Hand-over after the visit to the liquid-handling laboratory group

They run pipetting robots all day and throw away tips by the trayful. They want conductive filter tips for 50 µL, supplied 96 to a tray that goes straight into the robot. We expect 500,000 trays a year. It is a cheap consumable, so cost matters a great deal.

**Tips**
- Hold 50 µL with at least 2 mm of air under the filter. Aerosol and overdrawn liquid must not reach the robot.
- Reach 30 mm down a tube of 4 mm bore. The last 4 mm must enter a 1.5 mm opening.
- The robot senses liquid electrically through its stud: under 10 kΩ from stud to orifice.
- The stud needs a 6.8 mm bore, a stop 5 mm below the rim, then a 5.8 mm bore to 7.5 mm below it. Its O-ring needs a groove of 0.6 mm radius, 0.2 mm deep, 2.1 mm above the stop. Bores may taper by 0.1 mm. Above the groove the bore may be wider. A ring pushes on the rim to eject.

**Tray**
- 8 x 12 places at 9 mm pitch, each tip within 0.4 mm of its place in the carrier.
- The carrier has a 115.2 x 74.2 mm opening. The lip along its long sides is 77.9 mm across the outside and 3.5 mm high.
- Room: 135 x 95 mm in plan, 15 mm above the carrier's face, 45 mm below.
- Goes in by hand with under 20 N, comes out one-handed with under 10 N a finger, and stays down against a 10 N pull.
- Eight studs land at once with 15 N each; the tips may sink 1 mm at most. Some sites have 96-channel heads: tell us what those may press.
- Gloved fingers must not touch the tips' rims.
- Filled, 70 g at most, for freight and waste.

Use is at 15 to 30 °C with water and ethanol. Some lots are sold sterile in a sealed pack.

---

**What the brief fixes**

The stud, the carrier and the 9 mm grid are given. I choose the tip below the coupling, how the tips sit, and how the tray holds on. The worst load is 8 x 15 = 120 N on one column. At 96 x 500,000 = 48 million tips a year, each tip must come finished from one mould.

**1. Hang the tips; don't box them**

The carrier leaves 45 mm free below its face, so the stems can hang in it. The alternative is a box that also stands on a bench. A 1 mm skirt 41 mm deep round the opening adds 379 x 41 x 1 mm = 16 cm³, or 14 g. That takes the filled tray from 62 to 76 g, over the limit. I choose a flat deck with hanging tips, and accept that it can't stand on a bench and spills if turned over.

**2. A stem that is slim but not too long**

A stem with a 1 mm bore all the way would need 50 / 0.785 = 64 mm for 50 µL, more than the carrier's depth. So the bore widens: 0.4 mm at the orifice, 0.7 at 4.5 mm up, 1.0 at 12 mm and 2.3 at 34 mm. These lengths hold 1.1 + 4.3 + 49.5 = 54.9 µL, and 50 µL stands about 32.8 mm high. The filter's ledge is at 37 mm, which leaves 4.2 mm of air.

Outside, the stem is 0.9 mm at the point, 1.4 at 4.5 mm, 1.7 at 12 mm and 3.2 at 34 mm. The wall grows from 0.25 to 0.45 mm. The whole tip is 50.4 mm long.

**3. The whole tip is the electrode**

A clear tip with a conductive track would need a second operation 48 million times a year. Instead the tip is thin-wall medical polypropylene compounded with carbon black, under 25 Ω cm. The three stem lengths then give about 1.5 + 1.4 + 2.3 = 5.2 kΩ. The stud makes contact at its stop. The price is a black tip that hides the liquid.

**4. A coupling that also leaves the mould**

The groove is 7.2 mm across, and the core's bead that forms it must be stripped out upward. Through a 6.8 mm bore the collar would stretch 5.9%. I open the bore above the groove to 6.95 mm, which cuts that to 3.6%, and give the groove's upper flank 30° to the axis. The flank also lets the relaxed O-ring slip out. The 8.2 mm collar leaves 0.8 mm between neighbours.

**5. A bought plug on a ledge**

The filter is a water-repellent porous polyethylene plug, 5.2 x 3 mm, with 25 µm pores. Its seat is 5.0 mm at the ledge and widens slightly upward, so the plug is squeezed all round and air can't pass beside it. The ledge, 0.25 mm wide, sets its depth. Its top lies 10.4 mm below the rim, clear of the stud.

**6. Shoulder for load, sleeve for aim**

Each tip rests on the shoulder under its collar. The ring of contact is about 10.5 mm², so 15 N gives 1.4 MPa. Hanging the tip on its taper instead would let the stud wedge it in.

A neck 5.2 mm long guides the tip, with 0.25 mm of play across. In a bare 2 mm deck that play would let the collar's top lean 8.2 x 0.25 / 2 = 1.0 mm, into the next collar. Sleeves reaching 6 mm under the deck guide the full neck, and the lean there is 0.4 mm.

**7. A deck that shares one column's load**

120 N across the 74.2 mm opening bends the deck by 1,146 N mm. The loaded column's own strip, cut through its holes, is two walls of about 1.1 x 8 mm. Alone it would see 1,146 x 6 / (2.2 x 8²) = 49 MPa, past the resin's yield of 33. So the load must spread. Ribs 1.1 mm thick and 5.8 mm deep run right across between the columns, and every sleeve merges into the ribs beside it. Bridges 2 mm wide tie the sleeves along each column.

**8. Rocking latches in place of bending hooks**

The hooks must catch under a lip only 3.5 mm high, with a bite of 0.49 mm. A leaf 1.5 mm thick, clamped at the deck and 3.6 mm long, would strain 1.5 x 1.5 x 0.49 / 3.6² = 8.5%, far past yield. It also has nothing to release it by.

So each latch is a plate on two torsion bars, each 1.4 mm square and 3 mm long, in the plane of the deck. The hook is 4.3 mm below the bars' axis and the pad's middle 7.3 mm above, so a pinch inward swings the hook outward. Clearing the lip takes 6.5° if the plate is rigid. With a shear modulus of 493 MPa that needs 493 x 0.542 x 0.1134 / 3 = 10.1 N mm a bar, or 2 x 10.1 / 7.3 = 2.8 N on the pad. The bars see 10.1 / (0.208 x 1.4³) = 18 MPa in shear, equivalent to 31 MPa against a yield of 33.

**9. Centring and handling**

Three ribs reach to 37.0 mm each side of centre, and four short ones to 57.5 mm, which leaves 0.1 mm a side in the opening. Their ends slope 15° to lead the tray in. A wall 11.8 mm high stands 1.6 mm above the rims and gives fingers a grip. It is open at the latches, whose tops are 0.6 mm below the rims. Webs close its corners, and gussets stiffen it beside the latch notches.

**Making**

- **Tips:** injection moulding, 64 cavities with a hot runner. At about 6 s a shot, 48 million tips take 1,250 hours; 16 cavities would take 5,000. The thin core is held at the orifice as well, to keep the 0.25 mm wall even. Two opposed gates feed the thick ring under the stop, away from the seal. A stripper ring pushes the tip off.
- **Tray:** injection moulding in natural medical polypropylene, with a straight pull. The holes narrow downward, so the core's pins draw out upward. A window behind each latch lets the core form the hook's upper face without a slide. The bars lie flush with the deck's underside, on the flat parting. The melt enters by a boss in the middle of the underside.
- **Filters:** bought by size and pore grade.

**Order of assembly**

1. Mould the tips and inspect their points.
2. Press a filter into each from above, down to its ledge.
3. Check the filters' seating and the points' runout.
4. Drop 96 tips into the tray from above.
5. Seal in a blister. Irradiate the sterile lots; an autoclave would soften the filters.

**Check against the brief**

- **50 µL with 2 mm of air:** met, 4.2 mm.
- **Aerosol and overdrawn liquid:** to be tested with the bought plug for aerosol. Overdrawn water is a miss at the 100 mbar I assume for a full draw: it meets polyethylene at about 100°, so 25 µm pores hold back only 4 x 72 x 0.17 / 25 = 2.0 kPa, or 20 mbar. Overdrawn ethanol is a miss: at 22 mN/m it wets polyethylene, which repels only liquids above about 31, and soaks through. The plug must have finer pores and a finish that repels alcohol too, at a higher price: against the same 100 mbar, these pores hold back at most 4 x 22 / 25 = 3.5 kPa, or 35 mbar, with any finish. Whether it stops water and ethanol at the robot's full draw, and still passes air fast enough to pipette, is to be tested.
- **Reach:** met; 2.9 mm across at 30 mm up for the 4 mm bore, 1.34 mm at 4 mm for the 1.5 mm opening.
- **Under 10 kΩ:** to be tested; about 5 kΩ expected.
- **Stud:** met; the tapers are 0.03 and 0.05 mm, of 0.1 allowed.
- **Ejecting by the rim:** to be tested; estimate 2 N, on a rim 0.4 mm wide.
- **Place within 0.4 mm:** to be tested. A tip knocked askew rests on one edge of its collar with its weight 4 mm inside, so it drops back flat. There both plays, added diagonally, give 0.14 + 0.25 / 2 = 0.27 mm. Shrinkage and warp must stay within the other 0.13 mm; shrinkage 0.2% off the expected takes 58.7 x 0.002 = 0.12 mm of it at a corner tip, 58.7 mm from the centre.
- **Room:** met; 121 x 86 mm over the pads of 135 x 95, 11.8 mm above of 15, 40.2 mm below of 45.
- **Going in under 20 N:** to be tested; estimate 10 to 13 N.
- **Release under 10 N a finger:** met, about 2.8 N, or 3.3 N at the hook that bites deeper when the tray is pushed aside.
- **Holding 10 N:** to be tested; estimate 20 N for both hooks.
- **Sinking under 1 mm:** to be tested; estimate 0.5 mm.
- **96-channel heads:** they may press 0.5 N a tip, for which the estimate is 0.1 mm of sinking, to be tested. They must stop at a height, because at 15 N on every tip no neighbour helps, and the deck would yield.
- **Rims protected:** to be tested. They lie 1.6 mm below the wall's top, but at the latches a pinching finger has only a 5 mm gap between it and the nearest rims.
- **70 g:** met; 96 x 0.33 g + 30 g = 62 g.
- **15 to 30 °C, water and ethanol:** met by polypropylene and polyethylene as resins, which withstand both liquids; missed by the plug, which ethanol soaks through.
- **Sterile lots:** irradiation to be tested on both resins and on the plug's finish.
- **Cost:** not costed; the price of a filled tray, with the dearer plug, must be worked out before release.

**Weak spots**

- The latches have no stop. By the sum above, the bars pass yield from about 7°, and a hook that bites deeper on a tray pushed aside needs 7.8°, so they may take a set. A firm pinch overruns them. Going in twists them as far as coming out, so a set can cost bite before the tray is held. This stays open: the bars must be longer, and each latch needs a stop.
- Pushed aside by its 0.1 mm play, the tray leaves one hook 0.39 mm of bite, before tolerances; the holding test must include this position.
- One newton sideways at the point gives 12 / 0.425 = 28 MPa in the stem 12 mm up. It yields at 1.2 N or less, since carbon weakens the resin. The laboratory must be asked what side force its robots put on a point.

**Open points**

The model that follows doesn't have these changes yet:

- **Plug that stops water and ethanol:** holds up release of the filled tips.
- **Longer torsion bars and a stop for each latch:** hold up release of the tray.

design.py (build123d, millimetres) builds the pieces and their assembly, and ends with product, the parts list, where each made piece names the folder of its shop programs. Its other words: bodies: what moves as one, the first standing still; joins: how the copies of a body hold; joints: a tree, each at 0 in the pose drawn; loose: taken away before the rest moves; order: each copy with the way it comes from, and how far; show: about six seconds of the product at work; stands: false if it is held, hung or bolted down; mounted: what a wall, door or bench holds; limbs: a latch, tab or flap that bends as part of its piece; yearly: how many are made in a year; spec: the ratings, loads, sizes and flows of such a product.

FILE: design.py
"""Conductive 50 µL filter tips for a pipetting robot, 96 in a hanging tray."""
from math import radians, sqrt, tan

from build123d import *


PITCH, COLUMNS, ROWS = 9, 12, 8  # microplate grid, ANSI/SLAS 4
FIELD_L, FIELD_W = (COLUMNS - 1) * PITCH, (ROWS - 1) * PITCH
DRAFT = 0.6

# Tip: thin-wall medical polypropylene, made conductive by carbon black for level sensing; z = 0 at the orifice
TIP_L = 50.4
COLLAR_D, COLLAR_H = 8.2, 8.2
POINT_D, ORIFICE_D = 0.9, 0.4
STEM = [(4.5, 1.4, 0.7), (12, 1.7, 1), (34, 3.2, 2.3)]  # height, outside, bore
MOUTH_D, MOUTH_H = 7.4, 0.8
BORE_D, STOP_DEPTH = 6.8, 5  # coupling of the robot's O-ring stud
GUIDE_D, GUIDE_DEPTH = 5.8, 7.5
GROOVE_R, GROOVE_DEPTH, GROOVE_RISE = 0.6, 0.2, 2.1  # O-ring groove above the stop
RELEASE_D, GROOVE_FLANK = 6.95, 30  # a gentle flank and a wider bore above the groove free the O-ring, and the core
NECK_D, NECK_H, NECK_R = 6.6, 5.2, 0.2  # the neck guides the tip in its sleeve
FILTER_D, FILTER_H, FILTER_PRESS, LEDGE_W = 5.2, 3, 0.2, 0.25  # the porous plug is pressed down to a ledge
SHOULDER_Z = TIP_L - COLLAR_H
SEAT_Z, STOP_Z = SHOULDER_Z - NECK_H, TIP_L - STOP_DEPTH

# Tray: z = 0 under the deck, where it lies on the robot's carrier
TRAY_L, TRAY_W, TRAY_H, CORNER_R = 121, 82, 11.8, 1.8
DECK_T, WALL_T = 2, 1.2
ROOT_R = 0.4
RELIEF_L, RELIEF_T = 57, 0.15
WEB_LEG, WEB_T, WEB_R = 10, 1, 6
NOTCH_L, NOTCH_R = 18, 1
GUSSET_T, GUSSET_W, GUSSET_H = 1, 4, 6
SLEEVE_D, SLEEVE_H, SLEEVE_R = 8.5, 6, 0.5
HOLE_D, LEAD_IN = NECK_D + 0.25, 0.15  # the hole narrows downward as the neck does
BRIDGE_W, GATE_BOSS_D = 2, 2.4
RIB_T, RIB_H, RIB_SLOPE, RIB_R = 1.1, 5.8, 15, 1
RIB_END, SKIRT_X = 35, 6 * PITCH
GUIDE_X, GUIDE_Y, GUIDE_END_X, GUIDE_END_Y = 5 * PITCH, 3 * PITCH, 57.5, 37  # guide ribs centre the tray in the carrier
TRAY_Z = SHOULDER_Z - DECK_T

# Latch: a rocker on two short, square torsion bars in the plane of the deck
# It hooks under the lip of the robot's carrier: 77.9 across, 3.5 high, round an opening of 115.2 x 74.2
LATCH_W, LATCH_Y, LATCH_T, LATCH_R = 9.5, 39.2, 1.5, 1  # inner face and thickness at the deck's underside
LATCH_UP, LATCH_DOWN, LATCH_LEAN, LEG_LEAN = 9.6, 4.8, 12, 7
PAD_Z, PAD_T, PAD_BEVEL = 6.4, 0.7, 1
HOOK_W, HOOK_DROP = 6, 3.6
HOOK_OUT, HOOK_LAND = 0.7, 0.15
RAMP_R, FOOT_T = 2, 0.3  # the hook's ramp runs on across the foot
BAR_A, BAR_L, WINDOW_R = 1.4, 3, 0.5  # the square's side, the free length, and the deck's corners round the bars
LATCH_SWING = 9  # the hook is 0.5 under the lip, and comes free before this
SHUT_OFF = 3  # draft where the mould's halves slide on each other

GRID = GridLocations(PITCH, PITCH, COLUMNS, ROWS).locations


def slope(height, angle=DRAFT):
    return height * tan(radians(angle))


HOOK_ROOT = LATCH_Y - slope(HOOK_DROP)
HOOK_Y = HOOK_ROOT - HOOK_OUT
HOOK_FRONT = [(HOOK_W / 2 + slope(z + HOOK_DROP, SHUT_OFF), z) for z in (-LATCH_DOWN, 0)]
WINDOW_L, WINDOW_Y = LATCH_W + 2 * BAR_L, HOOK_Y - slope(HOOK_DROP, SHUT_OFF)
BAR_Y, BAR_Z = LATCH_Y + LATCH_T - BAR_A / 2, BAR_A / 2  # the axis that the latch rocks about
ROCKER_L = WINDOW_L - 2 * WINDOW_R  # the latch with both its bars, between the window's corners


def make_tip_bore():
    """The room inside a tip: liquid below, then the filter seat and the coupling."""
    guide_z, groove_z, seat_r = TIP_L - GUIDE_DEPTH, STOP_Z + GROOVE_RISE, (FILTER_D - FILTER_PRESS) / 2
    groove_h = sqrt(GROOVE_R**2 - (GROOVE_R - GROOVE_DEPTH) ** 2)
    centre = Vector(BORE_D / 2 + GROOVE_DEPTH - GROOVE_R, groove_z)
    flank = centre + Vector(GROOVE_R, 0).rotate(Axis.Z, GROOVE_FLANK)
    lip_z = flank.Y + slope(flank.X - RELEASE_D / 2, 90 - GROOVE_FLANK)
    with BuildPart() as bore:
        with BuildSketch(Plane.XZ):
            with BuildLine():
                low = Polyline((0, TIP_L), (0, 0), (ORIFICE_D / 2, 0), *[(d / 2, z) for z, _, d in STEM],
                               (seat_r - LEDGE_W, SEAT_Z), (seat_r, SEAT_Z), (seat_r + slope(NECK_H), SHOULDER_Z),
                               (GUIDE_D / 2 - slope(STOP_Z - guide_z), guide_z), (GUIDE_D / 2, STOP_Z),
                               (BORE_D / 2 - slope(GROOVE_RISE - groove_h), STOP_Z), (BORE_D / 2, groove_z - groove_h))
                ThreePointArc(low @ 1, centre + Vector(GROOVE_R, 0), flank)
                Polyline(flank, (RELEASE_D / 2, lip_z), (RELEASE_D / 2 + slope(TIP_L - MOUTH_H - lip_z), TIP_L - MOUTH_H),
                         (MOUTH_D / 2, TIP_L), (0, TIP_L))
            make_face()
        revolve(axis=Axis.Z)
    return bore.part


def make_tip():
    with BuildPart() as tip:
        with BuildSketch(Plane.XZ) as outline:
            Polygon((0, 0), (POINT_D / 2, 0), *[(d / 2, z) for z, d, _ in STEM],
                    (NECK_D / 2 - slope(NECK_H), SEAT_Z), (NECK_D / 2, SHOULDER_Z),
                    (COLLAR_D / 2 - slope(COLLAR_H), SHOULDER_Z), (COLLAR_D / 2, TIP_L), (0, TIP_L), align=None)
            fillet(outline.vertices().sort_by_distance((NECK_D / 2, SHOULDER_Z))[0], NECK_R)
        revolve(axis=Axis.Z)
        add(make_tip_bore(), mode=Mode.SUBTRACT)
    return tip.part


def make_filter():
    """Porous plug that passes air and stops aerosols"""
    with BuildPart() as plug:
        Cylinder(FILTER_D / 2, FILTER_H, align=(Align.CENTER, Align.CENTER, Align.MIN))
    return plug.part


def latch_back(z):
    """The point at that height on the latch's inner face, which leans out above the bars."""
    return LATCH_Y + (slope(z - BAR_A, LATCH_LEAN) if z > BAR_A else slope(abs(z))), z


def latch_face(z, out=0):
    """The point at that height on the latch's outer face, or so far outside it."""
    return LATCH_Y + LATCH_T + slope(z, LATCH_LEAN if z > 0 else LEG_LEAN) + out, z


def make_block(side, front):
    """A block with that outline (y, z) from the side, and those half widths (x, z) from the front, bottom to top."""
    with BuildPart() as block:
        with BuildSketch(Plane.YZ):
            Polygon(*side, align=None)
        extrude(amount=NOTCH_L, both=True)
        with BuildSketch(Plane.XZ):
            Polygon(*front, *[(-x, z) for x, z in reversed(front)], align=None)
        extrude(amount=TRAY_W, both=True, mode=Mode.INTERSECT)
    return block.part


def make_latch():
    """The latch on the +y side: a push on the pad twists the bars and swings the hook clear of the carrier."""
    foot, nose, toe = latch_back(-LATCH_DOWN), (HOOK_Y, -HOOK_DROP - HOOK_LAND), latch_face(-LATCH_DOWN, -FOOT_T)
    side = [foot, latch_face(-LATCH_DOWN), latch_face(0), latch_face(PAD_Z), latch_face(PAD_Z, PAD_T),
            latch_face(LATCH_UP - PAD_BEVEL, PAD_T * 2 / 3), latch_face(LATCH_UP, -PAD_T / 2),
            latch_back(LATCH_UP), latch_back(BAR_A), latch_back(0)]
    with BuildPart() as latch:
        add(make_block(side, [(LATCH_W / 2 - slope(abs(z)), z) for z in (-LATCH_DOWN, 0, LATCH_UP)]))
        fillet(latch.edges().filter_by(Axis.Y).group_by(Axis.Z)[-1], LATCH_R)
        # hook and ramp
        add(make_block([foot, latch_back(0), (HOOK_ROOT, -HOOK_DROP), (HOOK_Y, -HOOK_DROP), (HOOK_Y, -LATCH_DOWN)], HOOK_FRONT))
        with BuildSketch(Plane.YZ):
            with BuildLine():
                RadiusArc(toe, nose, RAMP_R)
                Polyline(nose, (HOOK_Y, -LATCH_DOWN), toe)
            make_face()
        extrude(amount=LATCH_W, both=True, mode=Mode.SUBTRACT)
        # the bars are flush with the deck's underside, and end in the deck
        with BuildSketch():
            with Locations((0, BAR_Y)):
                Rectangle(NOTCH_L, BAR_A)
        extrude(amount=BAR_A, taper=DRAFT)
    return latch.part


def make_rib(reach, ends=2):
    """A rib under the deck that reaches so far along +y, or both ways; its sloping ends lead the tray into the carrier."""
    align = (Align.CENTER, Align.CENTER if ends == 2 else Align.MIN)
    with BuildPart() as rib:
        with BuildSketch():
            Rectangle(RIB_T, ends * reach, align=align)
        with BuildSketch(Plane.XY.offset(-RIB_H)):
            Rectangle(RIB_T - 2 * slope(RIB_H), ends * (reach - slope(RIB_H, RIB_SLOPE)), align=align)
        loft(ruled=True)
        fillet(rib.edges().filter_by(Axis.X).group_by(Axis.Z)[0].sort_by(Axis.Y)[-ends:], RIB_R)
    return rib.part


def make_sleeve():
    with BuildPart() as sleeve:
        with BuildSketch():
            Circle(SLEEVE_D / 2)
        extrude(amount=-SLEEVE_H, taper=DRAFT)
        fillet(sleeve.edges().sort_by(Axis.Z)[0], SLEEVE_R)
    return sleeve.part


def make_hole():
    with BuildPart() as hole:
        with BuildSketch(Plane.XZ):
            Polygon((0, -SLEEVE_H), (HOLE_D / 2 - slope(DECK_T + SLEEVE_H), -SLEEVE_H), (HOLE_D / 2, DECK_T - LEAD_IN),
                    (HOLE_D / 2 + LEAD_IN, DECK_T), (0, DECK_T), align=None)
        revolve(axis=Axis.Z)
    return hole.part


def make_tray():
    inner_l, inner_w, wall_h = TRAY_L - 2 * WALL_T, TRAY_W - 2 * WALL_T, TRAY_H - DECK_T
    deck = Plane.XY.offset(DECK_T)
    webs = [Location((sx * (TRAY_L - WEB_LEG) / 2, sy * (TRAY_W - WEB_LEG) / 2), -45 * sx * sy) for sx in (-1, 1) for sy in (-1, 1)]
    with BuildPart() as tray:
        # deck, wall and corner webs
        with BuildSketch():
            RectangleRounded(TRAY_L, TRAY_W, CORNER_R)
        extrude(amount=TRAY_H, taper=DRAFT)
        with BuildSketch(deck) as room:
            RectangleRounded(inner_l, inner_w, CORNER_R - WALL_T)
            with Locations(webs):
                Rectangle(2 * WEB_LEG, WEB_T, mode=Mode.SUBTRACT)
            fillet(room.faces().sort_by(SortBy.AREA)[-1].vertices(), WEB_R)
        extrude(amount=wall_h, taper=-DRAFT, mode=Mode.SUBTRACT)
        fillet(tray.faces().filter_by(Axis.Z).group_by(Axis.Z)[1].sort_by(SortBy.AREA)[-1].edges(), ROOT_R)
        with BuildSketch(deck.offset(2 * ROOT_R)):  # the long walls are thinner in the middle
            Rectangle(RELIEF_L, inner_w + 2 * RELIEF_T)
        extrude(amount=wall_h, taper=-DRAFT, mode=Mode.SUBTRACT)
        # gussets, notches, windows and latches
        with PolarLocations(0, 2):
            add(make_block([(inner_w / 2 - GUSSET_W, DECK_T), (TRAY_W / 2 - WALL_T / 2, DECK_T), (TRAY_W / 2 - WALL_T / 2, DECK_T + GUSSET_H)],
                           [(NOTCH_L / 2 + GUSSET_T - slope(z - DECK_T), z) for z in (DECK_T, TRAY_H)]))
        with BuildSketch(deck):
            Rectangle(NOTCH_L, 2 * TRAY_W)
        extrude(amount=wall_h, taper=-DRAFT, mode=Mode.SUBTRACT)
        fillet([e for e in tray.edges().filter_by(Axis.Y).group_by(Axis.Z)[-1] if abs(e.center().X) < NOTCH_L], NOTCH_R)
        with BuildSketch():  # the deck's edge runs on into each notch as far as the bars
            with GridLocations(0, TRAY_W, 1, 2):
                RectangleRounded(WINDOW_L, TRAY_W - 2 * WINDOW_Y, WINDOW_R)
        extrude(amount=DECK_T, taper=-DRAFT, mode=Mode.SUBTRACT)
        fillet([e for e in tray.edges(Select.LAST).filter_by(Axis.Z, tolerance=2 * DRAFT) if abs(e.center().Y) > BAR_Y], WINDOW_R)
        with PolarLocations(0, 2):
            add(make_latch())
        # ribs run right across between the columns of sleeves; the outer ones are skirts, with two guide ribs each
        for x in range(-SKIRT_X, SKIRT_X + 1, PITCH):
            with Locations((x, 0)):
                add(make_rib(GUIDE_END_Y if abs(x) in (0, GUIDE_X) else RIB_END))
        with Locations([Location((side * SKIRT_X, y), -90 * side) for side in (-1, 1) for y in (-GUIDE_Y, GUIDE_Y)]):
            add(make_rib(GUIDE_END_X - SKIRT_X, ends=1))
        with BuildSketch():  # the melt enters by this boss
            Circle(GATE_BOSS_D / 2)
        extrude(amount=-SLEEVE_H, taper=DRAFT)
        # sleeves, bridged along each column, and their holes
        with BuildSketch():
            with GridLocations(PITCH, 0, COLUMNS, 1):
                Rectangle(BRIDGE_W, FIELD_W)
        extrude(amount=-RIB_H, taper=DRAFT)
        with Locations(GRID):
            add(make_sleeve())
            add(make_hole(), mode=Mode.SUBTRACT)
    return tray.part


if __name__ == "__main__":
    tip, plug = make_tip(), make_filter()
    assembly = Compound(children=[
        Location((0, 0, TRAY_Z)) * make_tray(),  # Tray-1
        *[place * tip for place in GRID],  # Tip
        *[place * Location((0, 0, SEAT_Z)) * plug for place in GRID],  # Filter
    ])

NUMBERS = range(1, len(GRID) + 1)
PICKED = NUMBERS[-ROWS:]  # an end column, which an eight-channel head takes at once
MIDDLE = NUMBERS[len(GRID) // 2:][:ROWS]  # the column under which the deck gives most
LIFT = 55
WALL_GRIP = [RELIEF_L / 2, -TRAY_W / 2, TRAY_Z + TRAY_H / 2]
FIRST = [FIELD_L / 2, -FIELD_W / 2]  # place of the first tip of that column
COLLAR_GRIP = [*FIRST, TIP_L - 1]
PAD_Y, PAD_MID = latch_face((PAD_Z + LATCH_UP) / 2, PAD_T)
LATCHES = {"front latch": -1, "back latch": 1}

product = {
    "name": "Conductive robotic filter tips, 50 µL, tray of 96",
    "yearly": 500000,
    "pieces": {
        "Tray": {"folder": "tray", "material": "PP medical", "finish": "translucent white plastic"},
        "Tip": {"folder": "tip", "material": "PP medical", "finish": "black plastic"},
        "Filter": {"bought": f"porous sintered polyethylene filter plug {FILTER_D} x {FILTER_H}, hydrophobic, 25 µm pores",
                   "material": "UHMW-PE", "finish": "white plastic", "grams": 0.03},  # drawn solid; air passes through its pores
    },
    "bodies": {"tray": ["Tray-1"], **{f"tip {n}": [f"Tip-{n}", f"Filter-{n}"] for n in PICKED}},
    "joins": [*[[f"Filter-{n}", f"Tip-{n}", "press"] for n in NUMBERS],
              *[[f"Tip-{n}", "Tray-1", "rests"] for n in NUMBERS if n not in PICKED]],  # these lift out just as the end column does
    "joints": [{"name": f"pick {n}", "type": "slide", "on": "tray", "moves": f"tip {n}", "loose": True,
                "at": [GRID[n - 1].position.X, GRID[n - 1].position.Y, SHOULDER_Z], "axis": [0, 0, 1], "range": [0, LIFT]}
               for n in PICKED],
    # Each limb is a latch's stiff plate together with the two torsion bars that are its spring
    "limbs": [{"name": name, "of": "Tray-1",
               "box": [[-ROCKER_L / 2, min(s * (WINDOW_Y + 0.1), s * (TRAY_W / 2 + 3)), -LATCH_DOWN - 0.1],
                       [ROCKER_L / 2, max(s * (WINDOW_Y + 0.1), s * (TRAY_W / 2 + 3)), LATCH_UP + 0.1]],
               "at": [0, s * BAR_Y, TRAY_Z + BAR_Z], "axis": [s, 0, 0], "range": [0, LATCH_SWING]}
              for name, s in LATCHES.items()],
    "order": [{"put": ["Tray-1"]},
              {"group": "tips", "steps": [{"put": [f"Tip-{n}" for n in NUMBERS]},
                                          {"put": [f"Filter-{n}" for n in NUMBERS], "from": [0, 0, 1], "travel": 15}]},
              {"put": ["@tips"], "from": [0, 0, 1], "travel": LIFT}],
    "show": [{"move": {f"pick {n}": LIFT for n in PICKED}, "seconds": 2},
             {"move": {f"pick {n}": 0 for n in PICKED}, "seconds": 2},
             {"move": {"front latch": LATCH_SWING, "back latch": LATCH_SWING}, "seconds": 1},
             {"move": {"front latch": 0, "back latch": 0}, "seconds": 1}],
    "stands": False,
    "mounted": ["Tray-1"],  # it hangs in the robot's carrier
    "spec": {
        "size": [TRAY_L, None, TRAY_Z + TRAY_H],
        "grams": 62,
        "mates": [["Tray-1", "pitch 9"]],
        "wetted": [f"Tip-{n}" for n in NUMBERS],
        "meets": ["water", "ethanol"],
        "range_c": [15, 30],
        "flows": [{"of": "water", "bar": 0.1, "in": [*FIRST, 0.5], "out": [*FIRST, SEAT_Z - 1], "bore": ORIFICE_D}],  # liquid enters and leaves by the orifice; only air goes on through the filter
        "loads": [*[{"on": f"Tip-{n}", "newtons": 15, "way": [0, 0, -1]} for n in MIDDLE],  # eight studs land on their stops at once
                  *[{"on": "Tray-1", "newtons": 26, "way": [0, -s, 0], "at": [0, s * PAD_Y, TRAY_Z + PAD_MID]} for s in LATCHES.values()],  # a firm pinch
                  {"on": "Filter-1", "newtons": 0.2, "way": [0, 0, 1]}],  # 100 mbar of overdrawn liquid
        "acts": [
            {"act": "lift", "mate": "tip blister", "from": 0, "to": LIFT, "grip": "Tray-1", "at": WALL_GRIP, "hold": "blister",
             "by": ["weight"], "curve": [[0, 0], [1, 0.6], [LIFT, 0.6]], "source": "worked"},
            {"act": "click tray into carrier", "mate": "tip carrier", "from": 0, "to": LATCH_DOWN, "grip": "Tray-1", "at": WALL_GRIP,
             "hold": "carrier", "by": ["hook ramps on the carrier's edge", "torsion bars"],
             "curve": [[0, 0], [0.4, 0], [0.9, 12], [1.2, 1.8], [4.6, 1.8], [4.7, 0], [LATCH_DOWN, 15]], "source": "worked"},
            {"act": "robot couples tip", "mate": "O-ring coupling stud", "from": 0, "to": STOP_DEPTH, "grip": f"Tip-{PICKED[0]}", "at": COLLAR_GRIP,
             "hold": "Tray-1", "by": ["relaxed O-ring of the stud", "stop in the collar"],
             "curve": [[0, 0], [2, 0.5], [4.9, 0.5], [STOP_DEPTH, 15]], "source": "estimated"},
            {"act": "draw tip from tray", "joint": f"pick {PICKED[0]}", "from": 0, "to": LIFT, "grip": f"Tip-{PICKED[0]}", "at": COLLAR_GRIP,
             "hold": "Tray-1", "by": ["weight"], "curve": [[0, 0.003], [LIFT, 0.003]], "source": "worked"},
            {"act": "robot ejects tip", "mate": "O-ring coupling stud", "from": 0, "to": STOP_DEPTH, "grip": f"Tip-{PICKED[0]}", "at": COLLAR_GRIP,
             "hold": "stud", "by": ["relaxed O-ring of the stud"], "curve": [[0, 0], [0.4, 2], [1.5, 0.5], [STOP_DEPTH, 0]], "source": "estimated"},
            *[{"act": f"pinch {name}", "joint": name, "from": 0, "to": LATCH_SWING, "grip": "Tray-1", "at": [0, s * PAD_Y, TRAY_Z + PAD_MID],
               "hold": "Tray-1", "by": [name], "curve": [[0, 0], [LATCH_SWING, 2.8]], "source": "worked"}
              for name, s in LATCHES.items()],
        ],
    },
}
